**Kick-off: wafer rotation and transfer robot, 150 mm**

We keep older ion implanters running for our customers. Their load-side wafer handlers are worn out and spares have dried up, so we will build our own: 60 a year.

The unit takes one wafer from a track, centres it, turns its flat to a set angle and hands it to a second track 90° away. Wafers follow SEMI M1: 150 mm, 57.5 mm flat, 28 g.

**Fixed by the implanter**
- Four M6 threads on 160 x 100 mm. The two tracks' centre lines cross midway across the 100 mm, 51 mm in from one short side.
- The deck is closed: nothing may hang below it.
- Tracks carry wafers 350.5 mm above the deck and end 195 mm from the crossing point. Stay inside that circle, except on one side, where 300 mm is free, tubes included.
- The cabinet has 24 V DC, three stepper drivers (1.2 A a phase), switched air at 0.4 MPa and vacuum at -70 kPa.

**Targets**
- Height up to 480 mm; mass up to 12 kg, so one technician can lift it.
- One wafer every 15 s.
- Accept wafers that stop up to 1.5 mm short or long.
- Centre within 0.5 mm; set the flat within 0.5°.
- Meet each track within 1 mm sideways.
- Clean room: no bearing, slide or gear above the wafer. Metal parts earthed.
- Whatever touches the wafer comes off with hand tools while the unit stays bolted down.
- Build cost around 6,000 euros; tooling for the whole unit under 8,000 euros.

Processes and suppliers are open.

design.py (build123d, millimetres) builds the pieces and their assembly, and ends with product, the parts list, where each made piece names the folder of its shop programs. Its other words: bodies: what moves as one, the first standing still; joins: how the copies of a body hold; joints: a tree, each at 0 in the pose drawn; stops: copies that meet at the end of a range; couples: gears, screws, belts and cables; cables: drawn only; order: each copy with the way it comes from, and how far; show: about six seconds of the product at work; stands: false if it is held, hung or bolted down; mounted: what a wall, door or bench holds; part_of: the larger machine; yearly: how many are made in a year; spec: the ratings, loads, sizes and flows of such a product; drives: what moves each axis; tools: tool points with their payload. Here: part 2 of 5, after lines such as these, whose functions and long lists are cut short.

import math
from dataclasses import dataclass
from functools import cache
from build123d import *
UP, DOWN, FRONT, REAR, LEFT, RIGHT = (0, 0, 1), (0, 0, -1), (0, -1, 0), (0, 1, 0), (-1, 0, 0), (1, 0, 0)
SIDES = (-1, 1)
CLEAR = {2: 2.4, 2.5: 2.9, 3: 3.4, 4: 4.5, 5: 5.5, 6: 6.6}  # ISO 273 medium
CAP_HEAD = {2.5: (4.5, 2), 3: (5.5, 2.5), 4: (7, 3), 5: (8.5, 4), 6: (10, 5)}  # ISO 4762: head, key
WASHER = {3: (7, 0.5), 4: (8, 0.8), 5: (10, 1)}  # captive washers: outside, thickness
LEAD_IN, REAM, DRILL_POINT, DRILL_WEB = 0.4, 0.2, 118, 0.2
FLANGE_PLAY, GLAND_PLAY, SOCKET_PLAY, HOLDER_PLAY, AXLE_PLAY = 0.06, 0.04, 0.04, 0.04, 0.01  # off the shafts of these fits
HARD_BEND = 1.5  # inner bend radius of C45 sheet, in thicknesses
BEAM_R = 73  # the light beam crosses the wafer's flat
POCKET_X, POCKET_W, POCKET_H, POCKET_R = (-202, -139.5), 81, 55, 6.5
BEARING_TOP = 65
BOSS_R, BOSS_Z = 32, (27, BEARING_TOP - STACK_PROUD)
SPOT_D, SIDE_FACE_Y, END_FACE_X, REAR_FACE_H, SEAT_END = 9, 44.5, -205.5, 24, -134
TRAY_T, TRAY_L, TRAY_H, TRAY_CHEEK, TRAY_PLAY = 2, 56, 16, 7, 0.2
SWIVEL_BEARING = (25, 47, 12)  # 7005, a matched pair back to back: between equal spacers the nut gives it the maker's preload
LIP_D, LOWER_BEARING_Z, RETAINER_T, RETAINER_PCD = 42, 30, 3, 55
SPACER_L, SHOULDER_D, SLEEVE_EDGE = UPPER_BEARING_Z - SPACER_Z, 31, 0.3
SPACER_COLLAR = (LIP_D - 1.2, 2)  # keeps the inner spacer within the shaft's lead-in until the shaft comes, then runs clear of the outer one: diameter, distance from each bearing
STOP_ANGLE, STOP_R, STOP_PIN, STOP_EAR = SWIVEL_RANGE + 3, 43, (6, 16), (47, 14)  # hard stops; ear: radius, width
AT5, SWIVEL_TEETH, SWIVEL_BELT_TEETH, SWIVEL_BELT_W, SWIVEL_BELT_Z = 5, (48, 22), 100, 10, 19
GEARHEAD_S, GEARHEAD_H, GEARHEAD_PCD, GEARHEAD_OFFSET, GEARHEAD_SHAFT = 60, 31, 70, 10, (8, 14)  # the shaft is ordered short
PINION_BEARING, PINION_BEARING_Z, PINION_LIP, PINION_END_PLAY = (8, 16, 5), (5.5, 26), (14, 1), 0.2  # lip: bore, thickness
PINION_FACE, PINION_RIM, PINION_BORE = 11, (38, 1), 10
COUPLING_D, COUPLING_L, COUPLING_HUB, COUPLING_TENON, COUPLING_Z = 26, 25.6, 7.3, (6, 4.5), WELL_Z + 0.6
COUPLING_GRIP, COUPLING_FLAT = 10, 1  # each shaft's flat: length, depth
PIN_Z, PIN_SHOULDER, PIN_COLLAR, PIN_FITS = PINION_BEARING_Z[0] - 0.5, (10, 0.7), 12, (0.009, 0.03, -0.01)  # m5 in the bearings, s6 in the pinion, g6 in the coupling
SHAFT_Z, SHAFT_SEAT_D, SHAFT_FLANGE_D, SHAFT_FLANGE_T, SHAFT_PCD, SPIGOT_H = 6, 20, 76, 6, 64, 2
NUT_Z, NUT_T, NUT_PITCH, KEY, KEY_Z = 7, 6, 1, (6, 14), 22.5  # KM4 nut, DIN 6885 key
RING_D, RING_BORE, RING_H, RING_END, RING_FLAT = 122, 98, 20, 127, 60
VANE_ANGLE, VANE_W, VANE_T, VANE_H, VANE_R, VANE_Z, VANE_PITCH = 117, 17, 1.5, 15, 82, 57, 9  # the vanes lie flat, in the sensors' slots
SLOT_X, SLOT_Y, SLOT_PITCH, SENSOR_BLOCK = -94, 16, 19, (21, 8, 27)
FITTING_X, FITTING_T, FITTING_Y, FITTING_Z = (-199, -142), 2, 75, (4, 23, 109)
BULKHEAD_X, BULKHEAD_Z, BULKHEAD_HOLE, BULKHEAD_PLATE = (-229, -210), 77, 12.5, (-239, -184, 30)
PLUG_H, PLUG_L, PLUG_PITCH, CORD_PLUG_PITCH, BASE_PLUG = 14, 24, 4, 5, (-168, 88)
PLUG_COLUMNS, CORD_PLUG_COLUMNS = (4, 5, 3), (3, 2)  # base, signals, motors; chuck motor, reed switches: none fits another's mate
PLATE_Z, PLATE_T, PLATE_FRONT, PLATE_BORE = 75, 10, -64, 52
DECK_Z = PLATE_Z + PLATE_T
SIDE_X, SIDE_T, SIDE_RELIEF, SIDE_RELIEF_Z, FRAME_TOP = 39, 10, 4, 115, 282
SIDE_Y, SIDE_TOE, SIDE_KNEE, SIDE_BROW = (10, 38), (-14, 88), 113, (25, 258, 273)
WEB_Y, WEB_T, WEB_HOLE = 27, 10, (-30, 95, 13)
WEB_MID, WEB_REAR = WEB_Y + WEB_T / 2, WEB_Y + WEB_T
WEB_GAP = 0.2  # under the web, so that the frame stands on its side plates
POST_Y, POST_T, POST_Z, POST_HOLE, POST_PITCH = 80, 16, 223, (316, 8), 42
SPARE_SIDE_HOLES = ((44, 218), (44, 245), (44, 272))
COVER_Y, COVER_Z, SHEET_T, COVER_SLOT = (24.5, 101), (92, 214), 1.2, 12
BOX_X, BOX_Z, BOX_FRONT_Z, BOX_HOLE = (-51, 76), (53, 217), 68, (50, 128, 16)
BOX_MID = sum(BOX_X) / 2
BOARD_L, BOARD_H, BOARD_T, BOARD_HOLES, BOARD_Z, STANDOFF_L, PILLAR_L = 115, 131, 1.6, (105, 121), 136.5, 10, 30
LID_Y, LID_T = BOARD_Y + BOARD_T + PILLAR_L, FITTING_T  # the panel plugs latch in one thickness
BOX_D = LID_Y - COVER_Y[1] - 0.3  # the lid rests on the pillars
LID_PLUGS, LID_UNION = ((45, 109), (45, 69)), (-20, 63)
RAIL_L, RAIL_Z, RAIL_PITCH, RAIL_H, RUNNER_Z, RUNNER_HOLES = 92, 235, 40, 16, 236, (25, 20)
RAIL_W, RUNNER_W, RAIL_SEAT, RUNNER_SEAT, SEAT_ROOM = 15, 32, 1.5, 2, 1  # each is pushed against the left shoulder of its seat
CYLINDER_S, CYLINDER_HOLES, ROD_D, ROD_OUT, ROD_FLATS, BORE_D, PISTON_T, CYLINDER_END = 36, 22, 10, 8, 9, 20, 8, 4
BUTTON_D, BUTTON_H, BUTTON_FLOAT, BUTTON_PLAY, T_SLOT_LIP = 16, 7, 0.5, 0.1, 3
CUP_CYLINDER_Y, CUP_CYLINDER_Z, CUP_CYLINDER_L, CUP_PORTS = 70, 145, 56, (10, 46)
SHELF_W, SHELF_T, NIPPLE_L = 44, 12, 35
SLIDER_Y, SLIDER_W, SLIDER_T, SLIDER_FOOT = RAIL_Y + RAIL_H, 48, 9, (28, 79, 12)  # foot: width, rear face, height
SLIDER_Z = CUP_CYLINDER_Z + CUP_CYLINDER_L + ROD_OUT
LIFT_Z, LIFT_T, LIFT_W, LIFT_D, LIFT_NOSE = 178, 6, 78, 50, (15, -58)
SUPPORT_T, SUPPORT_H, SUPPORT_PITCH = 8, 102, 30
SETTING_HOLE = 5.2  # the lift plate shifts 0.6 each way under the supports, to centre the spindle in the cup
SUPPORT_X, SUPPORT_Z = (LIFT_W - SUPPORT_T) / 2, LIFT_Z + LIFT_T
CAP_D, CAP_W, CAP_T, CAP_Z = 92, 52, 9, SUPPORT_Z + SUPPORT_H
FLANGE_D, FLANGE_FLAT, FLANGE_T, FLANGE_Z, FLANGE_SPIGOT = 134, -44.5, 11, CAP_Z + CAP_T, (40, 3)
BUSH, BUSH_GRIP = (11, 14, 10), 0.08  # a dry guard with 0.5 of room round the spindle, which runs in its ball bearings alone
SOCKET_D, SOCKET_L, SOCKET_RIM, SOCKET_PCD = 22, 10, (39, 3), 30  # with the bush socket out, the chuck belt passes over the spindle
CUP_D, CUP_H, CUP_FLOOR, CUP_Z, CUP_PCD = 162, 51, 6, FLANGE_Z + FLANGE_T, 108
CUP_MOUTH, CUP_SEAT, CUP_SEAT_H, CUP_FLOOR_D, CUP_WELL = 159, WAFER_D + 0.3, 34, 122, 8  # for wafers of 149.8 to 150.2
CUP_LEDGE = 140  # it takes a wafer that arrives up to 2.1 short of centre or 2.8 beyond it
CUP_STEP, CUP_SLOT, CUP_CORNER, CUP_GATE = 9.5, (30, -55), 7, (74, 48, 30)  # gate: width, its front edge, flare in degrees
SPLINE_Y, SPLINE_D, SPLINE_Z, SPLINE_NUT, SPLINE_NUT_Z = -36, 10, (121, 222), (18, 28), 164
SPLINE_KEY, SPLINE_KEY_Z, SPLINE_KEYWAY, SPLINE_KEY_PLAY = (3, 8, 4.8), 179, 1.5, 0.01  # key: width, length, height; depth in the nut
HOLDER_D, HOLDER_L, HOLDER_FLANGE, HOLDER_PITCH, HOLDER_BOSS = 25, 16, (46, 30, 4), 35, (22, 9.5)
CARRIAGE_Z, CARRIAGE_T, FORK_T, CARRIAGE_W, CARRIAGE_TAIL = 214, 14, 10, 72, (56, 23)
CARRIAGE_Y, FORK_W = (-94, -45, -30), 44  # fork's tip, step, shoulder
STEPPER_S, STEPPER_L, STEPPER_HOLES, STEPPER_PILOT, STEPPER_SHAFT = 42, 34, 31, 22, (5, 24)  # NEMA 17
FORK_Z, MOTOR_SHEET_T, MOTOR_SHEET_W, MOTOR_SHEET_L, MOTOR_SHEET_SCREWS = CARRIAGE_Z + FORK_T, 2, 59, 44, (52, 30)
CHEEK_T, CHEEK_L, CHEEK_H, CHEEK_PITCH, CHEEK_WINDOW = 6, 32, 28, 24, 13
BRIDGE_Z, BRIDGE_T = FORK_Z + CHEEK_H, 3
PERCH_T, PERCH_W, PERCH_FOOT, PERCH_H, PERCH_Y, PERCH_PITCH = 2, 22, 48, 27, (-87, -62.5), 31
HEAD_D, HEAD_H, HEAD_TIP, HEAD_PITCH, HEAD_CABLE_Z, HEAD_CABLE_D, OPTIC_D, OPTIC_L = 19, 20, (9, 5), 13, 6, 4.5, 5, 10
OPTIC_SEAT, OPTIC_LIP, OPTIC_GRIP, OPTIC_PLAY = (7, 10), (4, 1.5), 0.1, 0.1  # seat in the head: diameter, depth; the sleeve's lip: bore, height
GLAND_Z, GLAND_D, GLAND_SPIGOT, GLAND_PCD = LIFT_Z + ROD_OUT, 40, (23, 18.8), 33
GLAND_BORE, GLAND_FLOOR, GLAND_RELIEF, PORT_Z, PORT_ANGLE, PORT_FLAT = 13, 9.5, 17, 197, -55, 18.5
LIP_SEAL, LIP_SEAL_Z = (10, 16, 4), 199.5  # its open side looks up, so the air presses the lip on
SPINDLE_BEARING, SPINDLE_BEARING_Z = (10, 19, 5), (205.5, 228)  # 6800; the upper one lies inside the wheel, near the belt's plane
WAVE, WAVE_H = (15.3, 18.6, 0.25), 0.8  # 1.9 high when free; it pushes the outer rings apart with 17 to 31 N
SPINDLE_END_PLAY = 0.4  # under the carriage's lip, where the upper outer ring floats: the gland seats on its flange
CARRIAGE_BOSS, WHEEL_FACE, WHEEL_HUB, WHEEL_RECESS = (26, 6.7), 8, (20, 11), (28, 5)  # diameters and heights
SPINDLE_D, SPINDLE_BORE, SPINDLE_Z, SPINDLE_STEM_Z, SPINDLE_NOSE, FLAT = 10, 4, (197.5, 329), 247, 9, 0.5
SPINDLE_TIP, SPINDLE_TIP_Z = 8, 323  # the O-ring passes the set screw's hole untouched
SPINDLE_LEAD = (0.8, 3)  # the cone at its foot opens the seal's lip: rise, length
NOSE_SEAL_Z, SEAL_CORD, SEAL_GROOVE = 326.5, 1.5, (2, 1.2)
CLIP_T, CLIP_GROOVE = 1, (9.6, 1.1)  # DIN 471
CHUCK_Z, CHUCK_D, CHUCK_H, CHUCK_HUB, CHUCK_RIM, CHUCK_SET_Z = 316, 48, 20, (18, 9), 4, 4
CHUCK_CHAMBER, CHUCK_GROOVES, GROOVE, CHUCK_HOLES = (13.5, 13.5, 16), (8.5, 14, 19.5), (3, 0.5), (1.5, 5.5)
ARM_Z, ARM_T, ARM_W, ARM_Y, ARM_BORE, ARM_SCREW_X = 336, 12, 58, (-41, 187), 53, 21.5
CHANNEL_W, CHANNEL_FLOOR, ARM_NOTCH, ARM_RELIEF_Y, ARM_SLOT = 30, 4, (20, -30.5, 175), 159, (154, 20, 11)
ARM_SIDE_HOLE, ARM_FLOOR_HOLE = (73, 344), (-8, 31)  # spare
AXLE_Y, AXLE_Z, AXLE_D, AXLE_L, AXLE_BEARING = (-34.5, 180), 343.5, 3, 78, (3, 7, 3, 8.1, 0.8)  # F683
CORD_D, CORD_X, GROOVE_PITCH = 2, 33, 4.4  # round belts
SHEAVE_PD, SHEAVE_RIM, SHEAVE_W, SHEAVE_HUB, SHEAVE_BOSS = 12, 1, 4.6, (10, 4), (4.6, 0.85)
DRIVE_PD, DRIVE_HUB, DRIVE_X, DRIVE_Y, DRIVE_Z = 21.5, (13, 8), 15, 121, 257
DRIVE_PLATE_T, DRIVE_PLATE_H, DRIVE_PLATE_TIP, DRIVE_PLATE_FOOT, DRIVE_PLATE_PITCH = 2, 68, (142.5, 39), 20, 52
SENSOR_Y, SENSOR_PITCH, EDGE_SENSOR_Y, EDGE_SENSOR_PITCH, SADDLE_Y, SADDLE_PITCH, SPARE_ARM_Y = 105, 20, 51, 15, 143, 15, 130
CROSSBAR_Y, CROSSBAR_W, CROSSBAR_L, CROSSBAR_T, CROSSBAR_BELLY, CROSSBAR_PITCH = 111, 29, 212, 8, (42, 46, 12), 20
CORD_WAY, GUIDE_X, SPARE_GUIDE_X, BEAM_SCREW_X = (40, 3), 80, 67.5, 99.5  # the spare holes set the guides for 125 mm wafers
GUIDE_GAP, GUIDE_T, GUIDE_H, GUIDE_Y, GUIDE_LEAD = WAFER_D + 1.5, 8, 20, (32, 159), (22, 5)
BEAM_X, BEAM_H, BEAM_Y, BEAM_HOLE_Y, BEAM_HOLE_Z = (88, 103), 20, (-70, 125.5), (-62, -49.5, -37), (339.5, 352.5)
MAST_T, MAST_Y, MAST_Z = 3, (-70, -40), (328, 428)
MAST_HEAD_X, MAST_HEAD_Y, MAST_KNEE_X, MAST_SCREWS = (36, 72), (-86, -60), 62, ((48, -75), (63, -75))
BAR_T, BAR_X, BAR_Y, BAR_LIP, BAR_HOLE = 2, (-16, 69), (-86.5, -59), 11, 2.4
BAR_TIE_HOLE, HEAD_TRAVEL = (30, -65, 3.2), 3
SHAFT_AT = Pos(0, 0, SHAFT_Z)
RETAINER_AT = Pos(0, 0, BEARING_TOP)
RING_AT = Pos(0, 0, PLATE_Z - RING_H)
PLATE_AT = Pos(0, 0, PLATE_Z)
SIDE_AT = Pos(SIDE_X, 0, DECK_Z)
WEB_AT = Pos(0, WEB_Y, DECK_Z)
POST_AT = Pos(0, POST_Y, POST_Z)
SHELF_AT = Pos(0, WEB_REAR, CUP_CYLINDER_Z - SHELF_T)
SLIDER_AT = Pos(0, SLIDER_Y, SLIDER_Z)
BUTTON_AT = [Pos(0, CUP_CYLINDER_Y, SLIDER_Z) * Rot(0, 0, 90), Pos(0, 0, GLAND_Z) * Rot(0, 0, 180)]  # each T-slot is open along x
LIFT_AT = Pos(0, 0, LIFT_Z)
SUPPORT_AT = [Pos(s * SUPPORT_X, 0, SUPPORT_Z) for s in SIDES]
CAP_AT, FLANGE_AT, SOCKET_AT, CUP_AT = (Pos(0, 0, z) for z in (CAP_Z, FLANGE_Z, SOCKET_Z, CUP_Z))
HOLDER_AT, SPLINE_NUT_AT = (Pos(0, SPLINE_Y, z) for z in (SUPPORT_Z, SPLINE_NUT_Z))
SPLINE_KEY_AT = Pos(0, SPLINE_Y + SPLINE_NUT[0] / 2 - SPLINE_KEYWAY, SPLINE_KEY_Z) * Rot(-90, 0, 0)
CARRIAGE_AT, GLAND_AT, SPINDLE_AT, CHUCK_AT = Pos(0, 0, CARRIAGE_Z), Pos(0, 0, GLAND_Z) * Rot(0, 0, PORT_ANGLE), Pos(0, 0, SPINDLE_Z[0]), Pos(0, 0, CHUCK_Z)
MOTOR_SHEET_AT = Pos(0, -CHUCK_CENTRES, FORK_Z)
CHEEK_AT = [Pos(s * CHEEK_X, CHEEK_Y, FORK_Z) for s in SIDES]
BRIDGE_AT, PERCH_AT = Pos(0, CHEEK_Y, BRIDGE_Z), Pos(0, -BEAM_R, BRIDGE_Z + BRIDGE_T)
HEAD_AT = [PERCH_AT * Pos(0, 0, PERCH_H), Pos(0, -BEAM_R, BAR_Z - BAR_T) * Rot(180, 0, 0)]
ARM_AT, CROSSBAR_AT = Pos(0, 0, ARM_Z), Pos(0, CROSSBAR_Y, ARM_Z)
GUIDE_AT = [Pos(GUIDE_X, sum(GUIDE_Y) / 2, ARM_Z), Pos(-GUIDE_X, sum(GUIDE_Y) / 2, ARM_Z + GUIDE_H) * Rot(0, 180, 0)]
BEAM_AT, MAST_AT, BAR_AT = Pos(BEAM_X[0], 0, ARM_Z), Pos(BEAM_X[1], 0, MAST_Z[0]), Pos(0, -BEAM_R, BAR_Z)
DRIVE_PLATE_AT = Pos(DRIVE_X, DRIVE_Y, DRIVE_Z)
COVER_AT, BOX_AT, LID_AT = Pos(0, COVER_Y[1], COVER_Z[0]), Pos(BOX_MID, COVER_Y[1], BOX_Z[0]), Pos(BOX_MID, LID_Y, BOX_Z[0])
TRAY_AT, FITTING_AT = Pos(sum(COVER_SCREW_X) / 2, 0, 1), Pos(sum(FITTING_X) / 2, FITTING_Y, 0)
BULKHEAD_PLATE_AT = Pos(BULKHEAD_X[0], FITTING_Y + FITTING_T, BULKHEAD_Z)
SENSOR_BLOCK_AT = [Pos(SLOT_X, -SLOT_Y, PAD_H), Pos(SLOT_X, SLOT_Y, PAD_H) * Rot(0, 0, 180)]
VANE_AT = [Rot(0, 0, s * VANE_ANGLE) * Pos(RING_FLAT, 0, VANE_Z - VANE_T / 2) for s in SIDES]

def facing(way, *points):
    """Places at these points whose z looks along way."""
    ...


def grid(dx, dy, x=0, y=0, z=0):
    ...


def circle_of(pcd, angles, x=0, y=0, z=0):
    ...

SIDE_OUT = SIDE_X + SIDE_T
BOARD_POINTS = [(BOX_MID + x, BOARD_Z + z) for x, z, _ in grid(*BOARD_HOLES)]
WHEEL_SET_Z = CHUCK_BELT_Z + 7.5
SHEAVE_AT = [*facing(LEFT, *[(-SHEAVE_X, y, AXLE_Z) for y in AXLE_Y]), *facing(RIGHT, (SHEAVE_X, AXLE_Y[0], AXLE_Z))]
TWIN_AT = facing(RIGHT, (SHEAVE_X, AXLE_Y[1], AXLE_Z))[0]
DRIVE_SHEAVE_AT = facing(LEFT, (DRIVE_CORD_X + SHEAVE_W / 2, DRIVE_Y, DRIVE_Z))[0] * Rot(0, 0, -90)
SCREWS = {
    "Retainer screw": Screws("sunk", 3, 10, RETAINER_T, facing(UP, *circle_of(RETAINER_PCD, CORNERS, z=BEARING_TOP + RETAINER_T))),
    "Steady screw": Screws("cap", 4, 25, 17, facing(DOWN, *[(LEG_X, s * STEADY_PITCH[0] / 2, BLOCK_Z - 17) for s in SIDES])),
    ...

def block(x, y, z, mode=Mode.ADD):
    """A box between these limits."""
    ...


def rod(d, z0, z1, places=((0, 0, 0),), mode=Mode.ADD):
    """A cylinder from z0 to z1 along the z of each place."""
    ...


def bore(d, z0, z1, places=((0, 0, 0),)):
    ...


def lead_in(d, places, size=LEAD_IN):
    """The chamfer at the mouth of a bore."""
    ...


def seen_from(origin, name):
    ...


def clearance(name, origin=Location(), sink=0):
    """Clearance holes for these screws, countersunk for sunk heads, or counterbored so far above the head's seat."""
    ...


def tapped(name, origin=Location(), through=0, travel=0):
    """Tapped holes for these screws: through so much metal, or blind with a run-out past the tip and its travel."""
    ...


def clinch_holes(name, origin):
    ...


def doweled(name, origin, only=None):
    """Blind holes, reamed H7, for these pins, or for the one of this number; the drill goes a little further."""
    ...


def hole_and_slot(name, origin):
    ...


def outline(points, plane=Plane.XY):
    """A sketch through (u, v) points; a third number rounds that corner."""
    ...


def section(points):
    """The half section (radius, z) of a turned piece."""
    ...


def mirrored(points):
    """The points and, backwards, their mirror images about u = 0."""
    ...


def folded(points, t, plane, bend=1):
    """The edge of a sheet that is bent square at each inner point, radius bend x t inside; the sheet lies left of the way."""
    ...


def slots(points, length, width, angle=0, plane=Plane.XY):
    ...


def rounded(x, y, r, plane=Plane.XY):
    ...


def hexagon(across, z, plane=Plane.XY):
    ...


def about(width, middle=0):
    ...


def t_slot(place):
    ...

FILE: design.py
# The pinion pin from its lower end up (journal, shoulder, collar, pinion's seat, journal, coupling's seat): diameter, height at which it ends
PIN_STEPS = [(d, z - PIN_Z) for d, z in (
    (PINION_BEARING[0] + PIN_FITS[0], PINION_BEARING_Z[0] + PINION_BEARING[2]), (PIN_SHOULDER[0], PINION_BEARING_Z[0] + PINION_BEARING[2] + PIN_SHOULDER[1]),
    (PIN_COLLAR, SWIVEL_BELT_Z - PINION_FACE / 2 - PINION_RIM[1]), (PINION_BORE + PIN_FITS[1], PINION_BEARING_Z[1]),
    (PINION_BEARING[0] + PIN_FITS[0], PINION_BEARING_Z[1] + PINION_BEARING[2]), (GEARHEAD_SHAFT[0] + PIN_FITS[2], COUPLING_Z + COUPLING_GRIP))]


def make_pinion_pin():
    """The pinion is pressed against its collar, then a bearing against each shoulder."""
    top = PIN_STEPS[-1][1]
    with BuildPart() as pin:
        for (d, high), low in zip(PIN_STEPS, [0, *[z for _, z in PIN_STEPS]]):
            rod(d, low, high)
        seat_end = pin.edges().filter_by(GeomType.CIRCLE).filter_by_position(Axis.Z, *about(0.1, PIN_STEPS[3][1])).sort_by(SortBy.RADIUS)[-1]
        chamfer([*pin.edges().group_by(Axis.Z)[0], seat_end, *pin.edges().group_by(Axis.Z)[-1]], LEAD_IN)
        block((GEARHEAD_SHAFT[0] / 2 - COUPLING_FLAT, PIN_COLLAR), about(PIN_COLLAR), (top - COUPLING_GRIP, top), Mode.SUBTRACT)
    return pin.part


def make_tray():
    """Shuts the motor housing below."""
    with BuildPart() as tray:
        extrude(rounded(about(TRAY_L), about(POCKET_W - TRAY_PLAY), POCKET_R - 1), TRAY_H)
        block(about(TRAY_L), about(POCKET_W - 2 * TRAY_CHEEK), (TRAY_T, TRAY_H), Mode.SUBTRACT)
        for name in ("Tray front screw", "Tray rear screw", "Base earth screw"):
            tapped(name, TRAY_AT, TRAY_CHEEK)
    return tray.part


def make_retainer():
    """Clamps the bearings; the stop pin meets its two ears just past the swivel's range."""
    (reach, wide), r = STOP_EAR, STOP_PIN[0] / 2
    with BuildPart() as ring:
        with BuildSketch():
            Circle(BOSS_R + 1)
            with Locations(*[Rot(0, 0, 90 + s * STOP_ANGLE) * Pos(reach / 2, s * (r + wide / 2)) for s in SIDES]):
                Rectangle(reach, wide)
            Circle(reach, mode=Mode.INTERSECT)
        extrude(amount=RETAINER_T)
        bore(LIP_D, 0, RETAINER_T)
        clearance("Retainer screw", RETAINER_AT)
    return ring.part


def sleeve(inside, outside, length):
    with BuildPart() as ring:
        rod(outside, 0, length)
        bore(inside, 0, length)
        chamfer(ring.edges().filter_by(GeomType.CIRCLE), SLEEVE_EDGE)
    return ring.part


OUTER_SPACER, INNER_SPACER = (LIP_D, SWIVEL_BEARING[1] - 0.2, SPACER_L), (SWIVEL_BEARING[0] + 0.2, SHOULDER_D, SPACER_L)  # ground to length together
SPINDLE_SLEEVE = (SPINDLE_D + 0.2, 12.8, SPINDLE_BEARING_Z[1] - SPINDLE_BEARING_Z[0] - SPINDLE_BEARING[2])
SPINDLE_SPACER = (15.6, SPINDLE_BEARING[1] - 0.2, SPINDLE_SLEEVE[2] - WAVE_H)  # the wave washer lies on it


def make_outer_spacer():
    return sleeve(*OUTER_SPACER)


def make_inner_spacer():
    collar, clear = SPACER_COLLAR
    with BuildPart() as spacer:
        add(sleeve(*INNER_SPACER))
        add(Pos(0, 0, clear) * sleeve(SHOULDER_D - 2, collar, SPACER_L - 2 * clear))
    return spacer.part


def make_spindle_spacer():
    return sleeve(*SPINDLE_SPACER)


def make_spindle_sleeve():
    return sleeve(*SPINDLE_SLEEVE)


# The swivel shaft from its threaded end up: diameter, height at which it ends. The first step stays inside the lower bearing when the rings are narrow.
SHAFT_STEPS = [(SHAFT_SEAT_D, LOWER_BEARING_Z + 1 - SHAFT_Z), (SWIVEL_BEARING[0], BEARING_TOP - SHAFT_Z), (SHOULDER_D, PLATE_Z - SHAFT_FLANGE_T - SHAFT_Z),
               (SHAFT_FLANGE_D, PLATE_Z - SHAFT_Z), (PLATE_BORE - 0.04, PLATE_Z + SPIGOT_H - SHAFT_Z)]
SHAFT_RELIEF, SHAFT_CENTRE, SHAFT_TIP = (18.4, 6.5, 8.5), (6, 5), 0.8  # thread relief: diameter, from, to
KEY_FLOOR = SHAFT_SEAT_D / 2 - 3.5


def keyway():
    return slots([(0, KEY_Z - SHAFT_Z)], KEY[1], KEY[0], 90, Plane.YZ.offset(KEY_FLOOR))


def make_swivel_shaft():
    with BuildPart() as shaft:
        for (d, top), low in zip(SHAFT_STEPS, [0, *[z for _, z in SHAFT_STEPS]]):
            rod(d, low, top)
        rims = shaft.edges().filter_by(GeomType.CIRCLE).group_by(Axis.Z)
        chamfer([rims[1].sort_by(SortBy.RADIUS)[-1], rims[-1][0]], LEAD_IN)
        chamfer(shaft.edges().group_by(Axis.Z)[0], SHAFT_TIP)
        d, low, high = SHAFT_RELIEF
        revolve(section([(d / 2, low), (SHAFT_SEAT_D, low), (SHAFT_SEAT_D, high), (d / 2, high)]), Axis.Z, mode=Mode.SUBTRACT)
        extrude(keyway(), KEY[0], mode=Mode.SUBTRACT)
        bore(SHAFT_CENTRE[0], -SHAFT_CENTRE[1], 0, [(0, 0, SHAFT_STEPS[-1][1])])
        clearance("Shaft screw", SHAFT_AT)
        doweled("Shaft dowel", SHAFT_AT)
    return shaft.part


def make_ring():
    """The skirt under the swivel plate; it carries the vanes."""
    with BuildPart() as ring:
        revolve(Rot(0, 0, -RING_END) * section([(RING_BORE / 2, 0), (RING_D / 2, 0), (RING_D / 2, RING_H), (RING_BORE / 2, RING_H)]), Axis.Z, 2 * RING_END)
        with Locations(*[Rot(0, 0, s * VANE_ANGLE) * Pos(RING_FLAT + 2, 0, RING_H / 2) for s in SIDES]):
            Box(4, 30, RING_H, mode=Mode.SUBTRACT)
        clearance("Ring screw", RING_AT, RING_H)
        tapped("Vane screw", RING_AT)
        hole_and_slot("Ring dowel", RING_AT)
    return ring.part


def make_vane():
    reach = VANE_R - RING_FLAT
    with BuildPart() as vane:
        extrude(folded([(0, VANE_H), (0, 0), (reach, 0)], VANE_T, Plane.XZ, HARD_BEND), VANE_W / 2, both=True)
        chamfer(vane.edges().filter_by(Axis.Z).group_by(Axis.X)[-1], 2)
        clearance("Vane screw", VANE_AT[0])
    return vane.part


def make_sensor_block():
    wide, deep, high = SENSOR_BLOCK
    with BuildPart() as post:
        block(about(wide), (0, deep), (0, high))
        clearance("Sensor block screw", SENSOR_BLOCK_AT[0], 4)
        tapped("Slot sensor screw", SENSOR_BLOCK_AT[0], deep)
    return post.part


def plug_window(x, z, columns):
    """The cut-out of a panel plug, in a sheet whose face is at y = 0."""
    block(about(PLUG_PITCH * (columns + 1) + 0.4, x), about(6), about(PLUG_H + 0.4, z), Mode.SUBTRACT)


def make_fitting_bracket():
    low, shelf, top = FITTING_Z
    half, wall = (FITTING_X[1] - FITTING_X[0]) / 2, SIDE_FACE_Y - FITTING_Y
    with BuildPart() as bracket:
        extrude(folded([(0, top), (0, shelf + FITTING_T), (wall, shelf + FITTING_T), (wall, low)], FITTING_T, Plane.YZ, HARD_BEND), half, both=True)
        chamfer(bracket.edges().filter_by(Axis.Y).group_by(Axis.Z)[-1].sort_by(Axis.X)[-1], 9)
        plug_window(BASE_PLUG[0] - FITTING_AT.position.X, BASE_PLUG[1], PLUG_COLUMNS[0])
        bore(5, -FITTING_T, 0, facing(FRONT, *[(half - 6, 0, z) for z in (69, 89)]))  # for cable ties
        for name in ("Tray rear screw", "Base earth screw", "Bulkhead plate screw"):
            clearance(name, FITTING_AT)
    return bracket.part


def make_bulkhead_plate():
    left, right, high = BULKHEAD_PLATE
    with BuildPart() as plate:
        extrude(rounded((left - BULKHEAD_X[0], right - BULKHEAD_X[0]), about(high), 2, Plane.XZ), -FITTING_T)
        bore(BULKHEAD_HOLE, -FITTING_T, 0, facing(FRONT, *[(x - BULKHEAD_X[0], 0, 0) for x in BULKHEAD_X]))
        clinch_holes("Bulkhead plate screw", BULKHEAD_PLATE_AT)
    return plate.part


# Frame
def make_swivel_plate():
    half = RING_D / 2
    with BuildPart() as plate:
        with BuildSketch():
            Circle(half)
            add(outline(mirrored([(half, PLATE_FRONT, 2), (half, 0)])))
        extrude(amount=PLATE_T)
        bore(PLATE_BORE, 0, PLATE_T)  # H7, on the shaft's spigot
        lead_in(PLATE_BORE, facing(DOWN, (0, 0, 0)))
        clearance("Side plate screw", PLATE_AT, PLATE_T)
        for name in ("Shaft screw", "Ring screw", "Clip screw"):
            tapped(name, PLATE_AT)
        tapped("Deck screw", PLATE_AT, PLATE_T)
        tapped("Plate screw", PLATE_AT, PLATE_T)
        for name in ("Shaft dowel", "Ring dowel", "Stop pin"):
            doweled(name, PLATE_AT)
        hole_and_slot("Web dowel", PLATE_AT)
    return plate.part


def make_right_side_plate():
    (front, rear), (brow_y, brow_low, brow_high) = SIDE_Y, SIDE_BROW
    shape = [(SIDE_TOE[0], DECK_Z), (rear, DECK_Z), (rear, POST_Z - 23, 8), (rear + 23, POST_Z, 8), (POST_Y, POST_Z), (POST_Y, FRAME_TOP), (brow_y, FRAME_TOP),
             (brow_y, brow_high, 8), (front, brow_low), (front, SIDE_KNEE, 8), SIDE_TOE]
    with BuildPart() as plate:
        extrude(outline([(y, z - DECK_Z, *r) for y, z, *r in shape], Plane.YZ), SIDE_T)
        relief = [(-30, SIDE_RELIEF_Z - DECK_Z), (WEB_Y, SIDE_RELIEF_Z - DECK_Z, 6), (WEB_Y, FRAME_TOP), (-30, FRAME_TOP)]
        extrude(outline(relief, Plane.YZ), SIDE_RELIEF, mode=Mode.SUBTRACT)  # the cup's supports run here
        clearance("Web screw", SIDE_AT, SIDE_T)
        tapped("Side plate screw", SIDE_AT)
        tapped("Post screw", SIDE_AT)
        hole_and_slot("Side plate dowel", SIDE_AT)
        doweled("Post dowel", SIDE_AT)
        tapped("Cover screw", SIDE_AT, SIDE_T)
        tapped("Tie screw", SIDE_AT, SIDE_T)
        bore(3, 0, SIDE_T, facing(RIGHT, *[(0, y, z - DECK_Z) for y, z in SPARE_SIDE_HOLES[1:]]))
    return plate.part


def make_left_side_plate():
    with BuildPart() as plate:
        add(mirror(make_right_side_plate(), Plane.YZ, mode=Mode.PRIVATE))
    return plate.part


def make_web():
    x, z, d = WEB_HOLE
    with BuildPart() as web:
        block(about(2 * SIDE_X), (0, WEB_T), (WEB_GAP, FRAME_TOP - DECK_Z))  # its edges and the side plates' seats are masked from paint
        seat = slots([(SEAT_ROOM / 2, RAIL_Z + RAIL_L / 2 - DECK_Z)], 2 * (RAIL_L + RAIL_W), RAIL_W + SEAT_ROOM, 90, Plane.XZ.offset(-WEB_T))
        extrude(seat, RAIL_SEAT, mode=Mode.SUBTRACT)
        bore(d, 0, WEB_T, facing(REAR, (x, 0, z - DECK_Z)))  # cable way
        clearance("Shelf screw", WEB_AT, WEB_T)
        tapped("Rail screw", WEB_AT, WEB_T)
        tapped("Earth screw", WEB_AT, WEB_T)
        tapped("Web screw", WEB_AT)
        for name in ("Web dowel", "Side plate dowel"):
            doweled(name, WEB_AT)
        hole_and_slot("Shelf dowel", WEB_AT)
    return web.part


def make_post():
    step, top = FRAME_TOP - POST_Z, ARM_Z - POST_Z
    with BuildPart() as post:
        extrude(outline(mirrored([(SIDE_OUT, 0), (SIDE_OUT, step), (ARM_W / 2, step, 5.5), (ARM_W / 2, top)]), Plane.XZ), -POST_T)
        bore(POST_HOLE[1], 0, POST_T, facing(REAR, (0, 0, POST_HOLE[0] - POST_Z)))  # cable way
        clearance("Post screw", POST_AT)
        tapped("Arm screw", POST_AT)
        doweled("Post dowel", POST_AT)
        doweled("Arm dowel", POST_AT)
        tapped("Drive plate screw", POST_AT, POST_T)
    return post.part


def make_cover():
    half, deep, high = SIDE_OUT + SHEET_T, COVER_Y[1] - COVER_Y[0], COVER_Z[1] - COVER_Z[0]
    with BuildPart() as cover:
        extrude(folded([(half, -deep), (half, 0), (-half, 0), (-half, -deep)], SHEET_T, Plane.XY), high)
        ports = [(CUP_CYLINDER_Y - COVER_Y[1] - 40, CUP_CYLINDER_Z + z - COVER_Z[0]) for z in CUP_PORTS]
        extrude(slots(ports, 80 + COVER_SLOT, COVER_SLOT, plane=Plane.YZ), half, mode=Mode.SUBTRACT)  # the cover slides on past the flow valves
        clearance("Cover screw", COVER_AT)
        clinch_holes("Box screw", COVER_AT)
    return cover.part


def make_box():
    half, high, low, bend = (BOX_X[1] - BOX_X[0]) / 2, BOX_Z[1] - BOX_Z[0], BOX_FRONT_Z - BOX_Z[0], 2 * SHEET_T
    x, y, d = BOX_HOLE
    with BuildPart() as box:
        extrude(folded([(-half, BOX_D), (-half, 0), (half, 0), (half, BOX_D)], SHEET_T, Plane.XY), high)
        block(about(2 * half), (0, bend), (high - bend, high), Mode.SUBTRACT)  # corner relief
        block(about(2 * half), (0, bend), (0, low), Mode.SUBTRACT)  # the cables come in below the front wall
        extrude(folded([(BOX_D, high), (0, high), (0, low)], SHEET_T, Plane.YZ), half - bend, both=True)
        bore(d, high - SHEET_T, high, [(x - BOX_MID, y - COVER_Y[1], 0)])
        clearance("Box screw", BOX_AT)
        bore(4.2, 0, SHEET_T, facing(REAR, *[(x - BOX_MID, 0, z - BOX_Z[0]) for x, z in BOARD_POINTS]))  # for clinch standoffs
    return box.part


def make_lid():
    with BuildPart() as lid:
        extrude(rounded(about(BOX_X[1] - BOX_X[0]), (0, BOX_Z[1] - BOX_Z[0]), 1.5, Plane.XZ), -LID_T)
        for (x, z), columns in zip(LID_PLUGS, PLUG_COLUMNS[1:]):
            plug_window(x - BOX_MID, z - BOX_Z[0], columns)
        bore(BULKHEAD_HOLE, 0, LID_T, facing(REAR, (LID_UNION[0] - BOX_MID, 0, LID_UNION[1] - BOX_Z[0])))  # vacuum inlet
        clearance("Lid screw", LID_AT)
    return lid.part


def make_board():
    with BuildPart() as board:
        block(about(BOARD_L), about(BOARD_H), (0, BOARD_T))
        bore(3.2, 0, BOARD_T, grid(*BOARD_HOLES))
    return board.part


# Cup lift
def make_shelf():
    with BuildPart() as shelf:
        block(about(SHELF_W), (0, CUP_CYLINDER_Y + CYLINDER_S / 2 - WEB_REAR), (0, SHELF_T))
        clearance("Cup cylinder screw", SHELF_AT)
        tapped("Shelf screw", SHELF_AT)
        doweled("Shelf dowel", SHELF_AT)
    return shelf.part


def make_rod_button():
    neck = T_SLOT_LIP + BUTTON_PLAY
    with BuildPart() as button:
        rod(BUTTON_D, neck, BUTTON_H)
        chamfer(button.edges().filter_by(GeomType.CIRCLE), LEAD_IN)
        rod(ROD_D, 0, neck)
        clearance("Rod screw", BUTTON_AT[0])
    return button.part


def make_slider():
    (wide, rear, foot), high = SLIDER_FOOT, FLANGE_Z - SLIDER_Z
    with BuildPart() as slider:
        block(about(SLIDER_W), (-RUNNER_SEAT, SLIDER_T), (0, high))
        block(about(wide), (0, rear - SLIDER_Y), (0, foot))
        block((-RUNNER_W / 2, RUNNER_W / 2 + SEAT_ROOM), (-RUNNER_SEAT, 0), (0, high), Mode.SUBTRACT)
        t_slot(SLIDER_AT.inverse() * BUTTON_AT[0])
        clearance("Slider screw", SLIDER_AT, SLIDER_T)
        tapped("Earth screw", SLIDER_AT, SLIDER_T)
        tapped("Hanger screw", SLIDER_AT)
        doweled("Hanger dowel", SLIDER_AT)
    return slider.part


def make_lift_plate():
    with BuildPart() as plate:
        extrude(outline(mirrored([LIFT_NOSE, (LIFT_W / 2, -LIFT_D / 2), (LIFT_W / 2, LIFT_D / 2)])), LIFT_T)
        bore(BUTTON_D + 1, 0, LIFT_T)
        bore(HOLDER_D, 0, LIFT_T, [(0, SPLINE_Y, 0)])  # H7
        lead_in(HOLDER_D, [(0, SPLINE_Y, LIFT_T)])
        clearance("Chuck cylinder screw", LIFT_AT)
        bore(SETTING_HOLE, -LIFT_T, 0, seen_from(LIFT_AT, "Support screw"))
        tapped("Holder screw", LIFT_AT, LIFT_T)
        tapped("Lift clip screw", LIFT_AT, LIFT_T)
    return plate.part


def make_support():
    with BuildPart() as support:
        block(about(SUPPORT_T), about(LIFT_D), (0, SUPPORT_H))
        tapped("Support screw", SUPPORT_AT[0])
        tapped("Flange screw", SUPPORT_AT[0])
        doweled("Cap dowel", SUPPORT_AT[0])
    return support.part

def make_cap():
    with BuildPart() as cap:
        with BuildSketch():
            Circle(CAP_D / 2)
            Rectangle(CAP_D + 2, CAP_W, mode=Mode.INTERSECT)
        extrude(amount=CAP_T)
        bore(SOCKET_D, 0, CAP_T)
        clearance("Flange screw", CAP_AT)
        doweled("Cap dowel", CAP_AT)
    return cap.part


def make_flange():
    d, high = FLANGE_SPIGOT
    with BuildPart() as flange:
        rod(FLANGE_D, 0, FLANGE_T)
        rod(d - FLANGE_PLAY, FLANGE_T, FLANGE_T + high)
        chamfer(flange.edges().group_by(Axis.Z)[-1], LEAD_IN)
        block(about(FLANGE_D), (-FLANGE_D, FLANGE_FLAT), (0, FLANGE_T), Mode.SUBTRACT)
        bore(SOCKET_D, 0, FLANGE_T + high)  # H7
        lead_in(SOCKET_D, [(0, 0, FLANGE_T + high)])
        tapped("Socket screw", FLANGE_AT)
        clearance("Flange screw", FLANGE_AT, FLANGE_T)
        clearance("Hanger screw", FLANGE_AT, FLANGE_T)
        tapped("Cup screw", FLANGE_AT, FLANGE_T)
        doweled("Cup dowel", FLANGE_AT)
        for name in ("Cap dowel", "Hanger dowel"):
            hole_and_slot(name, FLANGE_AT)
    return flange.part


def make_bush_socket():
    rim, t = SOCKET_RIM
    with BuildPart() as socket:
        rod(SOCKET_D - SOCKET_PLAY, -SOCKET_L, 0)
        chamfer(socket.edges().group_by(Axis.Z)[0], LEAD_IN)
        rod(rim, 0, t)
        bore(SPINDLE_D + 2, -SOCKET_L, t)
        bore(BUSH[1], t - BUSH[2], t)  # H7
        lead_in(BUSH[1], [(0, 0, t)])
        clearance("Socket screw", SOCKET_AT)
    return socket.part


BUSH_SLEEVE = (BUSH[0], BUSH[1] + BUSH_GRIP, BUSH[2])


def make_bush():
    return sleeve(*BUSH_SLEEVE)


# The cup's inside from the rim down: the cone, polished and sealed with PTFE, centres the wafer, which comes to rest on the ledge
CUP_INSIDE = [(CUP_MOUTH / 2, CUP_H), (CUP_SEAT / 2, CUP_SEAT_H), (CUP_LEDGE / 2, CUP_SEAT_H), (CUP_FLOOR_D / 2, CUP_FLOOR + CUP_WELL), (CUP_FLOOR_D / 2, CUP_FLOOR),
              (FLANGE_SPIGOT[0] / 2, CUP_FLOOR)]


def cup_slot():
    """The lower head rises here."""
    wide, end = CUP_SLOT
    return outline(mirrored([(wide / 2, -CUP_D), (wide / 2, end, CUP_CORNER)]))


def cup_gate():
    """For arm and belts."""
    (wide, end, _), slope = CUP_GATE, math.tan(math.radians(CUP_GATE[2]))
    return outline(mirrored([(wide / 2, end, CUP_CORNER), (wide / 2, wide / 2 / slope), (CUP_D * slope, CUP_D)]))


def make_cup():
    r = FLANGE_SPIGOT[0] / 2
    with BuildPart() as cup:
        revolve(section([(r + LEAD_IN, 0), (CUP_D / 2, 0), (CUP_D / 2, CUP_H), *CUP_INSIDE, (r, LEAD_IN)]), Axis.Z)
        block(about(CUP_D), (0, CUP_D), (CUP_H - CUP_STEP, CUP_H), Mode.SUBTRACT)  # the wafer comes in over the low half
        extrude(cup_slot(), CUP_H, mode=Mode.SUBTRACT)
        extrude(cup_gate(), CUP_H, mode=Mode.SUBTRACT)
        clearance("Cup screw", CUP_AT)
        doweled("Cup dowel", CUP_AT)
    return cup.part


# Chuck lift and chuck
HOLDER_LIP = (SPLINE_D + 2, SPLINE_NUT_Z + SPLINE_NUT[1] - SUPPORT_Z)  # the spline's nut stops under it: bore, height


def spline_keyway(origin):
    """The key's seat in the nut and its window in the holder, as a sketch on the seat's floor."""
    return slots([(0, 0)], SPLINE_KEY[1], SPLINE_KEY[0], 90, Plane(origin.inverse() * SPLINE_KEY_AT))


def make_spline_key():
    """Keeps the spline's nut from turning and from dropping; the lift plate's bore shuts it in."""
    wide, long, high = SPLINE_KEY
    with BuildPart() as key:
        extrude(slots([(0, 0)], long - 0.1, wide - SPLINE_KEY_PLAY, 90), high)
    return key.part


def make_spline_holder():
    (wide, deep, t), (boss, top) = HOLDER_FLANGE, HOLDER_BOSS
    with BuildPart() as holder:
        rod(HOLDER_D - HOLDER_PLAY, -HOLDER_L, 0)
        chamfer(holder.edges().group_by(Axis.Z)[0], LEAD_IN)
        with BuildSketch():
            Circle(wide / 2)
            Rectangle(wide + 2, deep, mode=Mode.INTERSECT)
        extrude(amount=t)
        rod(boss, t, top)
        bore(HOLDER_LIP[0], -HOLDER_L, top)
        bore(SPLINE_NUT[0], -HOLDER_L, HOLDER_LIP[1])  # H7
        lead_in(SPLINE_NUT[0], facing(DOWN, (0, 0, -HOLDER_L)))
        extrude(spline_keyway(HOLDER_AT), HOLDER_D / 2, mode=Mode.SUBTRACT)
        clearance("Holder screw", HOLDER_AT)
        tapped("Spline nut set screw", HOLDER_AT, 1)
    return holder.part


def make_carriage():
    (tip, step, shoulder), (tail, end) = CARRIAGE_Y, CARRIAGE_TAIL
    plan = mirrored([(FORK_W / 2, step - 3, 4.5), (FORK_W / 2, tip), (CARRIAGE_W / 2, tip), (CARRIAGE_W / 2, shoulder), (tail / 2, shoulder, 4.5), (tail / 2, end, 3)])
    with BuildPart() as carriage:
        extrude(outline(plan), CARRIAGE_T)
        block(about(CARRIAGE_W), (tip, step), (FORK_T, CARRIAGE_T), Mode.SUBTRACT)
        rod(CARRIAGE_BOSS[0], CARRIAGE_T, CARRIAGE_T + CARRIAGE_BOSS[1])
        bore(GLAND_SPIGOT[0], 0, SPINDLE_BEARING_Z[1] + SPINDLE_BEARING[2] + SPINDLE_END_PLAY - CARRIAGE_Z)
        bore(GLAND_RELIEF, 0, CARRIAGE_T + CARRIAGE_BOSS[1])  # the lip keeps the spindle from lifting out
        bore(SPLINE_D, 0, SPLINE_Z[1] - CARRIAGE_Z, [(0, SPLINE_Y, 0)])  # H7
        lead_in(GLAND_SPIGOT[0], facing(DOWN, (0, 0, 0)))
        lead_in(SPLINE_D, facing(DOWN, (0, SPLINE_Y, 0)))
        clearance("Spline screw", CARRIAGE_AT)
        tapped("Spline set screw", CARRIAGE_AT, 1)
        clearance("Gland screw", CARRIAGE_AT, CARRIAGE_T)
        clearance("Cheek screw", CARRIAGE_AT)
        tapped("Motor sheet screw", CARRIAGE_AT, FORK_T)
        tapped("Earth screw", CARRIAGE_AT)
    return carriage.part


GLAND_H, SEAL_SEAT = CARRIAGE_Z - GLAND_Z, (LIP_SEAL_Z - GLAND_Z, LIP_SEAL_Z + LIP_SEAL[2] - GLAND_Z)
GLAND_TOP, GLAND_SEAT = GLAND_H + GLAND_SPIGOT[1], SPINDLE_BEARING_Z[0] - GLAND_Z
PORT_AT = Rot(0, 0, PORT_ANGLE) * Pos(PORT_FLAT, 0, PORT_Z) * Rot(0, 90, 0)


def make_gland():
    """Spindle housing and vacuum gland; the rod's button lies in the T-slot under it."""
    port = [GLAND_AT.inverse() * PORT_AT]
    with BuildPart() as gland:
        rod(GLAND_D, 0, GLAND_H)
        rod(GLAND_SPIGOT[0] - GLAND_PLAY, GLAND_H, GLAND_TOP)
        chamfer(gland.edges().group_by(Axis.Z)[-1], LEAD_IN)
        t_slot(GLAND_AT.inverse() * BUTTON_AT[1])
        bore(SPINDLE_BEARING[1], GLAND_SEAT, GLAND_TOP)  # H7
        bore(GLAND_RELIEF, SEAL_SEAT[1], GLAND_TOP)
        bore(LIP_SEAL[1], *SEAL_SEAT)  # H8
        bore(GLAND_BORE, GLAND_FLOOR, GLAND_TOP)
        lead_in(SPINDLE_BEARING[1], [(0, 0, GLAND_TOP)])
        lead_in(LIP_SEAL[1], [(0, 0, SEAL_SEAT[1])], (GLAND_RELIEF - LIP_SEAL[1]) / 2)
        bore(12, 0, 5, port)
        bore(5, -5.5, 0, port)
        bore(4.2, -7.5, 0, port)
        bore(2.5, -PORT_FLAT, 0, port)
        tapped("Gland screw", GLAND_AT)
    return gland.part


# The spindle from its foot up (seal track and bearing seats, stem, nose, tip): diameter, from, to
SPINDLE_STEPS = [(SPINDLE_D - 0.004, SPINDLE_Z[0], SPINDLE_STEM_Z), (SPINDLE_D - 0.04, SPINDLE_STEM_Z, CHUCK_Z), (SPINDLE_NOSE - 0.03, CHUCK_Z, SPINDLE_TIP_Z),
                 (SPINDLE_TIP - 0.08, SPINDLE_TIP_Z, SPINDLE_Z[1])]
# Grooves of the spindle: floor diameter, lower edge, width. The preload holds each circlip against its groove's outer flank.
SPINDLE_GROOVES = [(CLIP_GROOVE[0], SPINDLE_BEARING_Z[0] - CLIP_T, CLIP_GROOVE[1]), (CLIP_GROOVE[0], SPINDLE_BEARING_Z[1] + SPINDLE_BEARING[2] + CLIP_T - CLIP_GROOVE[1], CLIP_GROOVE[1]),
                   (SPINDLE_TIP - 2 * SEAL_GROOVE[1], NOSE_SEAL_Z - SEAL_GROOVE[0] / 2, SEAL_GROOVE[0])]
SPINDLE_FLATS, FLAT_L, SPINDLE_EDGE = [(SPINDLE_D, WHEEL_SET_Z), (SPINDLE_NOSE, CHUCK_Z + CHUCK_SET_Z)], 5, 0.3


def make_spindle():
    (low, top), (rise, run), r = SPINDLE_Z, SPINDLE_LEAD, SPINDLE_D / 2
    with BuildPart() as spindle:
        for d, z0, z1 in SPINDLE_STEPS:
            rod(d, z0 - low, z1 - low)
        chamfer(spindle.edges().group_by(Axis.Z)[-1], SPINDLE_EDGE)
        revolve(section([(r - rise, 0), (r + rise, 0), (r + rise, 2 * run)]), Axis.Z, mode=Mode.SUBTRACT)
        bore(SPINDLE_BORE, 0, top - low)
        for d, z, wide in SPINDLE_GROOVES:
            revolve(section([(d / 2, z - low), (SPINDLE_D, z - low), (SPINDLE_D, z - low + wide), (d / 2, z - low + wide)]), Axis.Z, mode=Mode.SUBTRACT)
        for d, z in SPINDLE_FLATS:
            block(about(d), (-d, FLAT - d / 2), about(FLAT_L, z - low), Mode.SUBTRACT)
    return spindle.part


CHUCK_OUTSIDE = [(CHUCK_HUB[0] / 2, 0), (CHUCK_HUB[0] / 2, CHUCK_HUB[1]), (CHUCK_D / 2, CHUCK_H - CHUCK_RIM), (CHUCK_D / 2, CHUCK_H)]
CHUCK_STEP = SPINDLE_TIP_Z - CHUCK_Z + 0.5
CHUCK_INSIDE = [(SPINDLE_NOSE / 2 + SPINDLE_EDGE, 0), (SPINDLE_NOSE / 2, SPINDLE_EDGE), (SPINDLE_NOSE / 2, CHUCK_STEP), (SPINDLE_TIP / 2, CHUCK_STEP + 1.2), (SPINDLE_TIP / 2, CHUCK_CHAMBER[1] + 0.5)]  # H7
CHANNEL = 2  # the cross channels join the ring grooves


def make_chuck():
    (wide, deep), (d, low, high), (hole, hole_r) = GROOVE, CHUCK_CHAMBER, CHUCK_HOLES
    with BuildPart() as chuck:
        revolve(section([*CHUCK_INSIDE[::-1], *CHUCK_OUTSIDE, (0, CHUCK_H), (0, CHUCK_INSIDE[-1][1])]), Axis.Z)
        bore(d, low, high)
        with BuildSketch(Plane.XY.offset(CHUCK_H)):
            for r in reversed(CHUCK_GROOVES):
                Circle(r + wide / 2)
                Circle(r - wide / 2, mode=Mode.SUBTRACT)
            with PolarLocations((hole_r + CHUCK_GROOVES[-1]) / 2, 4):
                SlotCenterToCenter(CHUCK_GROOVES[-1] - hole_r, CHANNEL)
        extrude(amount=-deep, mode=Mode.SUBTRACT)
        bore(hole, high, CHUCK_H, circle_of(2 * hole_r, range(0, 360, 90)))
        tapped("Chuck set screw", CHUCK_AT, 2)
    return chuck.part


def make_motor_sheet():
    with BuildPart() as sheet:
        extrude(rounded(about(MOTOR_SHEET_W), about(MOTOR_SHEET_L), 1.5), MOTOR_SHEET_T)
        bore(STEPPER_PILOT + 0.3, 0, MOTOR_SHEET_T)
        extrude(slots(grid(*MOTOR_SHEET_SCREWS), CLEAR[3] + 3, CLEAR[3], 90), MOTOR_SHEET_T, mode=Mode.SUBTRACT)  # the belt is tightened here
        clearance("Chuck motor screw", MOTOR_SHEET_AT)
    return sheet.part


def make_cheek():
    with BuildPart() as cheek:
        block(about(CHEEK_T), about(CHEEK_L), (0, CHEEK_H))
        bore(CHEEK_WINDOW, -CHEEK_T, CHEEK_T, facing(RIGHT, (0, -1, CHEEK_H / 2 + 1)))
        tapped("Cheek screw", CHEEK_AT[0])
        tapped("Bridge screw", CHEEK_AT[0])
        tapped("Cheek clip screw", CHEEK_AT[0], CHEEK_T)
    return cheek.part


def make_bridge():
    with BuildPart() as bridge:
        extrude(rounded(about(CARRIAGE_W + 2), about(CHEEK_L), 1.5), BRIDGE_T)
        clearance("Bridge screw", BRIDGE_AT)
        tapped("Perch screw", BRIDGE_AT, BRIDGE_T)
    return bridge.part


def make_perch():
    """Carries the lower head on the bridge."""
    front, back = (y + BEAM_R for y in PERCH_Y)
    with BuildPart() as perch:
        extrude(folded([(front, 0), (back + PERCH_T, 0), (back + PERCH_T, PERCH_H), (front, PERCH_H)], PERCH_T, Plane.YZ, HARD_BEND), PERCH_W / 2, both=True)
        extrude(rounded(about(PERCH_FOOT), (front, back - 2 * PERCH_T), 2), PERCH_T)
        bore(CLEAR[6], 0, PERCH_T, [(s * HEAD_PITCH / 2, 0, 0) for s in SIDES])  # the key reaches the head's screws through these
        clearance("Lower head screw", PERCH_AT)
        clearance("Perch screw", PERCH_AT)
    return perch.part


HEAD_OUTSIDE = [(HEAD_D / 2, 0), (HEAD_D / 2, HEAD_H - HEAD_TIP[1]), (HEAD_TIP[0] / 2, HEAD_H)]


def make_head():
    with BuildPart() as head:
        revolve(section([(0, 0), *HEAD_OUTSIDE, (0, HEAD_H)]), Axis.Z)
        bore(OPTIC_D + 0.1, 0, HEAD_H)
        bore(OPTIC_SEAT[0], HEAD_H - OPTIC_SEAT[1], HEAD_H)
        bore(HEAD_CABLE_D, 0, HEAD_D, facing(FRONT, (0, 0, HEAD_CABLE_Z)))
        tapped("Lower head screw", HEAD_AT[0])
        tapped("Optic set screw", HEAD_AT[0], 3)
    return head.part


def make_optic_sleeve():
    (d, high), (hole, lip) = OPTIC_SEAT, OPTIC_LIP
    with BuildPart() as bush:
        rod(d - OPTIC_PLAY, 0, high)
        chamfer(bush.edges().group_by(Axis.Z)[0], SLEEVE_EDGE)
        bore(hole, 0, high)
        bore(OPTIC_D - OPTIC_GRIP, lip, high)
        lead_in(OPTIC_D - OPTIC_GRIP, [(0, 0, high)], SLEEVE_EDGE)
    return bush.part


# Conveyor
def make_arm():
    half, (notch, front_y, rear_y), (slot_y, slot_l, slot_w) = ARM_W / 2, ARM_NOTCH, ARM_SLOT
    relief = half - GROOVE_PITCH  # the drive belt comes up here
    # The notches have round corners
    plan = [(-half, ARM_Y[0]), (-notch, ARM_Y[0]), (-notch, front_y, 2.5), (notch, front_y, 2.5), (notch, ARM_Y[0]), (half, ARM_Y[0]), (half, ARM_RELIEF_Y), (relief, ARM_RELIEF_Y, 2.5),
            (relief, ARM_Y[1]), (CHANNEL_W / 2, ARM_Y[1]), (CHANNEL_W / 2, rear_y, 2.5), (-notch, rear_y, 2.5), (-notch, ARM_Y[1]), (-half, ARM_Y[1])]
    with BuildPart() as arm:
        extrude(outline(plan), ARM_T)
        block(about(CHANNEL_W), (0, ARM_Y[1]), (CHANNEL_FLOOR, ARM_T), Mode.SUBTRACT)
        bore(ARM_BORE, 0, ARM_T)
        extrude(slots([(0, slot_y)], slot_l, slot_w), ARM_T, mode=Mode.SUBTRACT)
        bore(AXLE_BEARING[1], -half, half, facing(RIGHT, *[(0, y, AXLE_Z - ARM_Z) for y in AXLE_Y]))  # H7, reamed in line
        clearance("Arm screw", ARM_AT, ARM_T)
        clearance("Crossbar screw", ARM_AT, ARM_T)
        doweled("Arm dowel", ARM_AT)
        doweled("Crossbar dowel", ARM_AT)
        tapped("Channel screw", ARM_AT, CHANNEL_FLOOR)
        bore(3, 0, CHANNEL_FLOOR, [ARM_FLOOR_HOLE, *[(s * SENSOR_PITCH / 2, SPARE_ARM_Y) for s in SIDES]])
        bore(4, -half, half, facing(RIGHT, (0, ARM_SIDE_HOLE[0], ARM_SIDE_HOLE[1] - ARM_Z)))
    return arm.part


AXLE_FLAT_L, AXLE_EDGE = 4.5, 0.3


def make_axle():
    with BuildPart() as axle:
        rod(AXLE_D - AXLE_PLAY, -AXLE_L / 2, AXLE_L / 2)
        chamfer(axle.edges().filter_by(GeomType.CIRCLE), AXLE_EDGE)
        for s in SIDES:
            block(((AXLE_D - FLAT) / 2, AXLE_D), about(AXLE_D), (s * (AXLE_L / 2 - AXLE_FLAT_L), s * AXLE_L), Mode.SUBTRACT)
    return axle.part


GROOVE_R = 0.55 * CORD_D


def sheave(pitch_d, hub, hole, grooves, boss=True):
    """A round-belt pulley: the first groove's rim starts at z = 0, the hub follows it, further grooves lie below."""
    low = -(grooves - 1) * GROOVE_PITCH
    with BuildPart() as wheel:
        rod(pitch_d + SHEAVE_RIM, low, SHEAVE_W)
        rod(hub[0], SHEAVE_W, SHEAVE_W + hub[1])
        if boss:
            rod(SHEAVE_BOSS[0], low - SHEAVE_BOSS[1], low)  # bears on the inner ring
        middle = (pitch_d - CORD_D) / 2 + GROOVE_R
        with BuildSketch(Plane.XZ):
            with Locations(*[(middle + 1, SHEAVE_W / 2 - k * GROOVE_PITCH) for k in range(grooves)]):
                SlotCenterToCenter(2, 2 * GROOVE_R)
        revolve(axis=Axis.Z, mode=Mode.SUBTRACT)
        bore(hole, low - 1, SHEAVE_W + hub[1])  # H7
    return wheel.part


def make_sheave():
    with BuildPart() as wheel:
        add(sheave(SHEAVE_PD, SHEAVE_HUB, AXLE_D, 1))
        tapped("Sheave set screw", SHEAVE_AT[0], 2)
    return wheel.part


def make_twin_sheave():
    with BuildPart() as wheel:
        add(sheave(SHEAVE_PD, SHEAVE_HUB, AXLE_D, 2))
        tapped("Sheave set screw", TWIN_AT, 2)
    return wheel.part


def make_drive_sheave():
    with BuildPart() as wheel:
        add(sheave(DRIVE_PD, DRIVE_HUB, STEPPER_SHAFT[0], 1, boss=False))
        tapped("Drive set screw", DRIVE_SHEAVE_AT, 2)
    return wheel.part


def make_drive_plate():
    back, tip, half = POST_Y + POST_T - DRIVE_Y, DRIVE_PLATE_TIP[0] - DRIVE_Y, DRIVE_PLATE_H / 2
    with BuildPart() as plate:
        extrude(folded([(-DRIVE_PLATE_FOOT, back), (DRIVE_PLATE_T, back), (DRIVE_PLATE_T, tip)], DRIVE_PLATE_T, Plane.XY), half, both=True)
        for s in SIDES:
            extrude(outline([(back + 8, s * half), (tip, s * DRIVE_PLATE_TIP[1] / 2), (tip, s * half)], Plane.YZ), DRIVE_PLATE_T, mode=Mode.SUBTRACT)
        bore(STEPPER_PILOT + 0.3, 0, DRIVE_PLATE_T, facing(RIGHT, (0, 0, 0)))
        clearance("Drive motor screw", DRIVE_PLATE_AT)
        clearance("Drive plate screw", DRIVE_PLATE_AT)
    return plate.part


def crossbar_side():
    (belly, ramp, thick), half = CROSSBAR_BELLY, CROSSBAR_L / 2
    return outline(mirrored([(belly, -thick), (ramp, -CROSSBAR_T, 6), (half, -CROSSBAR_T), (half, 0)]), Plane.XZ)


def make_crossbar():
    way, deep = CORD_WAY
    with BuildPart() as bar:
        extrude(crossbar_side(), CROSSBAR_W / 2, both=True)
        for s in SIDES:
            block((s * ARM_W / 2, s * way), about(CROSSBAR_W), (-deep, 0), Mode.SUBTRACT)  # the belts return here
        tapped("Crossbar screw", CROSSBAR_AT, CROSSBAR_BELLY[2])
        hole_and_slot("Crossbar dowel", CROSSBAR_AT)
        doweled("Beam dowel", CROSSBAR_AT)
        for x in (SPARE_GUIDE_X, GUIDE_X, BEAM_SCREW_X):
            bore(3, -CROSSBAR_T, 0, grid(2 * x, CROSSBAR_PITCH))
    return bar.part


def make_guide():
    inner, half, (run, rise) = GUIDE_GAP / 2 - GUIDE_X, (GUIDE_Y[1] - GUIDE_Y[0]) / 2, GUIDE_LEAD
    with BuildPart() as guide:
        extrude(outline([(inner + GUIDE_T, -half), (inner + GUIDE_T, half), (inner + rise, half), (inner, half - run), (inner, run - half), (inner + rise, -half)]), GUIDE_H)
        clearance("Guide screw", GUIDE_AT[0])
    return guide.part


# Sensor arm
def make_beam():
    wide = BEAM_X[1] - BEAM_X[0]
    with BuildPart() as beam:
        block((0, wide), BEAM_Y, (0, BEAM_H))
        bore(3, 0, wide, facing(RIGHT, *[(0, y, z - ARM_Z) for y in BEAM_HOLE_Y for z in BEAM_HOLE_Z]))  # a pair for each wafer size
        clearance("Beam screw", BEAM_AT)
        hole_and_slot("Beam dowel", BEAM_AT)
    return beam.part


def make_mast():
    high, (tip, heel), (front, rear) = MAST_Z[1] - MAST_Z[0], (x - BEAM_X[1] for x in MAST_HEAD_X), MAST_HEAD_Y
    knee = MAST_KNEE_X - BEAM_X[1]
    with BuildPart() as mast:
        extrude(folded([(MAST_T, 0), (MAST_T, high), (knee, high)], MAST_T, Plane.XZ.offset(-MAST_Y[1]), HARD_BEND), MAST_Y[1] - MAST_Y[0])
        chamfer(mast.edges().filter_by(Axis.X).group_by(Axis.Z)[0], 4)
        top = Plane.XY.offset(high)
        extrude(outline([(knee, MAST_Y[1]), (tip, rear), (tip, front), (heel - 6, front), (heel, front + 6), (heel, MAST_Y[1])], top), -MAST_T, mode=Mode.ADD)
        run = BEAM_HOLE_Z[1] - BEAM_HOLE_Z[0]
        extrude(slots([(BEAM_HOLE_Y[0], sum(BEAM_HOLE_Z) / 2 - MAST_Z[0])], run + 8, CLEAR[3], 90, Plane.YZ), MAST_T, mode=Mode.SUBTRACT)
        (a, y), (b, _) = MAST_SCREWS
        extrude(slots([((a + b) / 2 - BEAM_X[1], y)], b - a + 8, CLEAR[4], plane=top), -MAST_T, mode=Mode.SUBTRACT)
    return mast.part


def make_top_bar():
    front, rear = (y + BEAM_R for y in BAR_Y)
    with BuildPart() as bar:
        extrude(folded([(rear, 0), (front, 0), (front, -BAR_LIP)], BAR_T, Plane.YZ.offset(BAR_X[0])), BAR_X[1] - BAR_X[0])
        chamfer(bar.edges().filter_by(Axis.Z).group_by(Axis.Y)[-1], 3)
        bore(BAR_HOLE, -BAR_T, 0, facing(FRONT, (0, front, -BAR_LIP / 2 - 2)))
        extrude(slots([(s * HEAD_PITCH / 2, 0) for s in SIDES], CLEAR[3] + HEAD_TRAVEL, CLEAR[3], 90), -BAR_T, mode=Mode.SUBTRACT)  # the beam is aimed here
        bore(BAR_TIE_HOLE[2], -BAR_T, 0, [(BAR_TIE_HOLE[0], BAR_TIE_HOLE[1] + BEAM_R)])
        clinch_holes("Bar screw", BAR_AT)
    return bar.part


# Bought parts
@cache
def screw(kind, d, length):
    """The origin is under the head (on top of a sunk or set screw); the shank points to -z."""
    head, key = CAP_HEAD.get(d, (0, 0))
    washer, t = WASHER[d] if kind == "washer" else (0, 0)
    with BuildPart() as part:
        rod(d, t - length, 0)
        chamfer(part.edges().group_by(Axis.Z)[0], (0.1 if kind == "sunk" else 0.12) * d)
        if kind in ("cap", "washer"):
            if washer:
                rod(washer, 0, t)
            rod(head, t, t + d)
            chamfer(part.edges().group_by(Axis.Z)[-1], 0.09 * d)
            extrude(hexagon(key, t + d), -0.55 * d, mode=Mode.SUBTRACT)
        elif kind == "pan":
            wide, high = {3: (5.6, 2.4), 4: (8, 3.1)}[d]  # ISO 7045
            rod(wide, 0, high)
            fillet(part.edges().group_by(Axis.Z)[-1], 0.55 * high)
            for x, y in ((d, 0.2 * d), (0.2 * d, d)):
                block(about(x), about(y), (0.4 * high, high), Mode.SUBTRACT)
        elif kind == "sunk":
            revolve(section([(0, 0), (1.12 * d, 0), (d / 2, -0.62 * d), (0, -0.62 * d)]), Axis.Z)
            extrude(hexagon({3: 2, 4: 2.5, 5: 3, 6: 4}[d], 0), -0.44 * d, mode=Mode.SUBTRACT)
        else:
            extrude(hexagon(d / 2, 0), -0.39 * length, mode=Mode.SUBTRACT)
    return part.part


def fitted(name):
    s = SCREWS[name]
    return [p * screw(s.kind, s.d, s.length) for p in s.places]
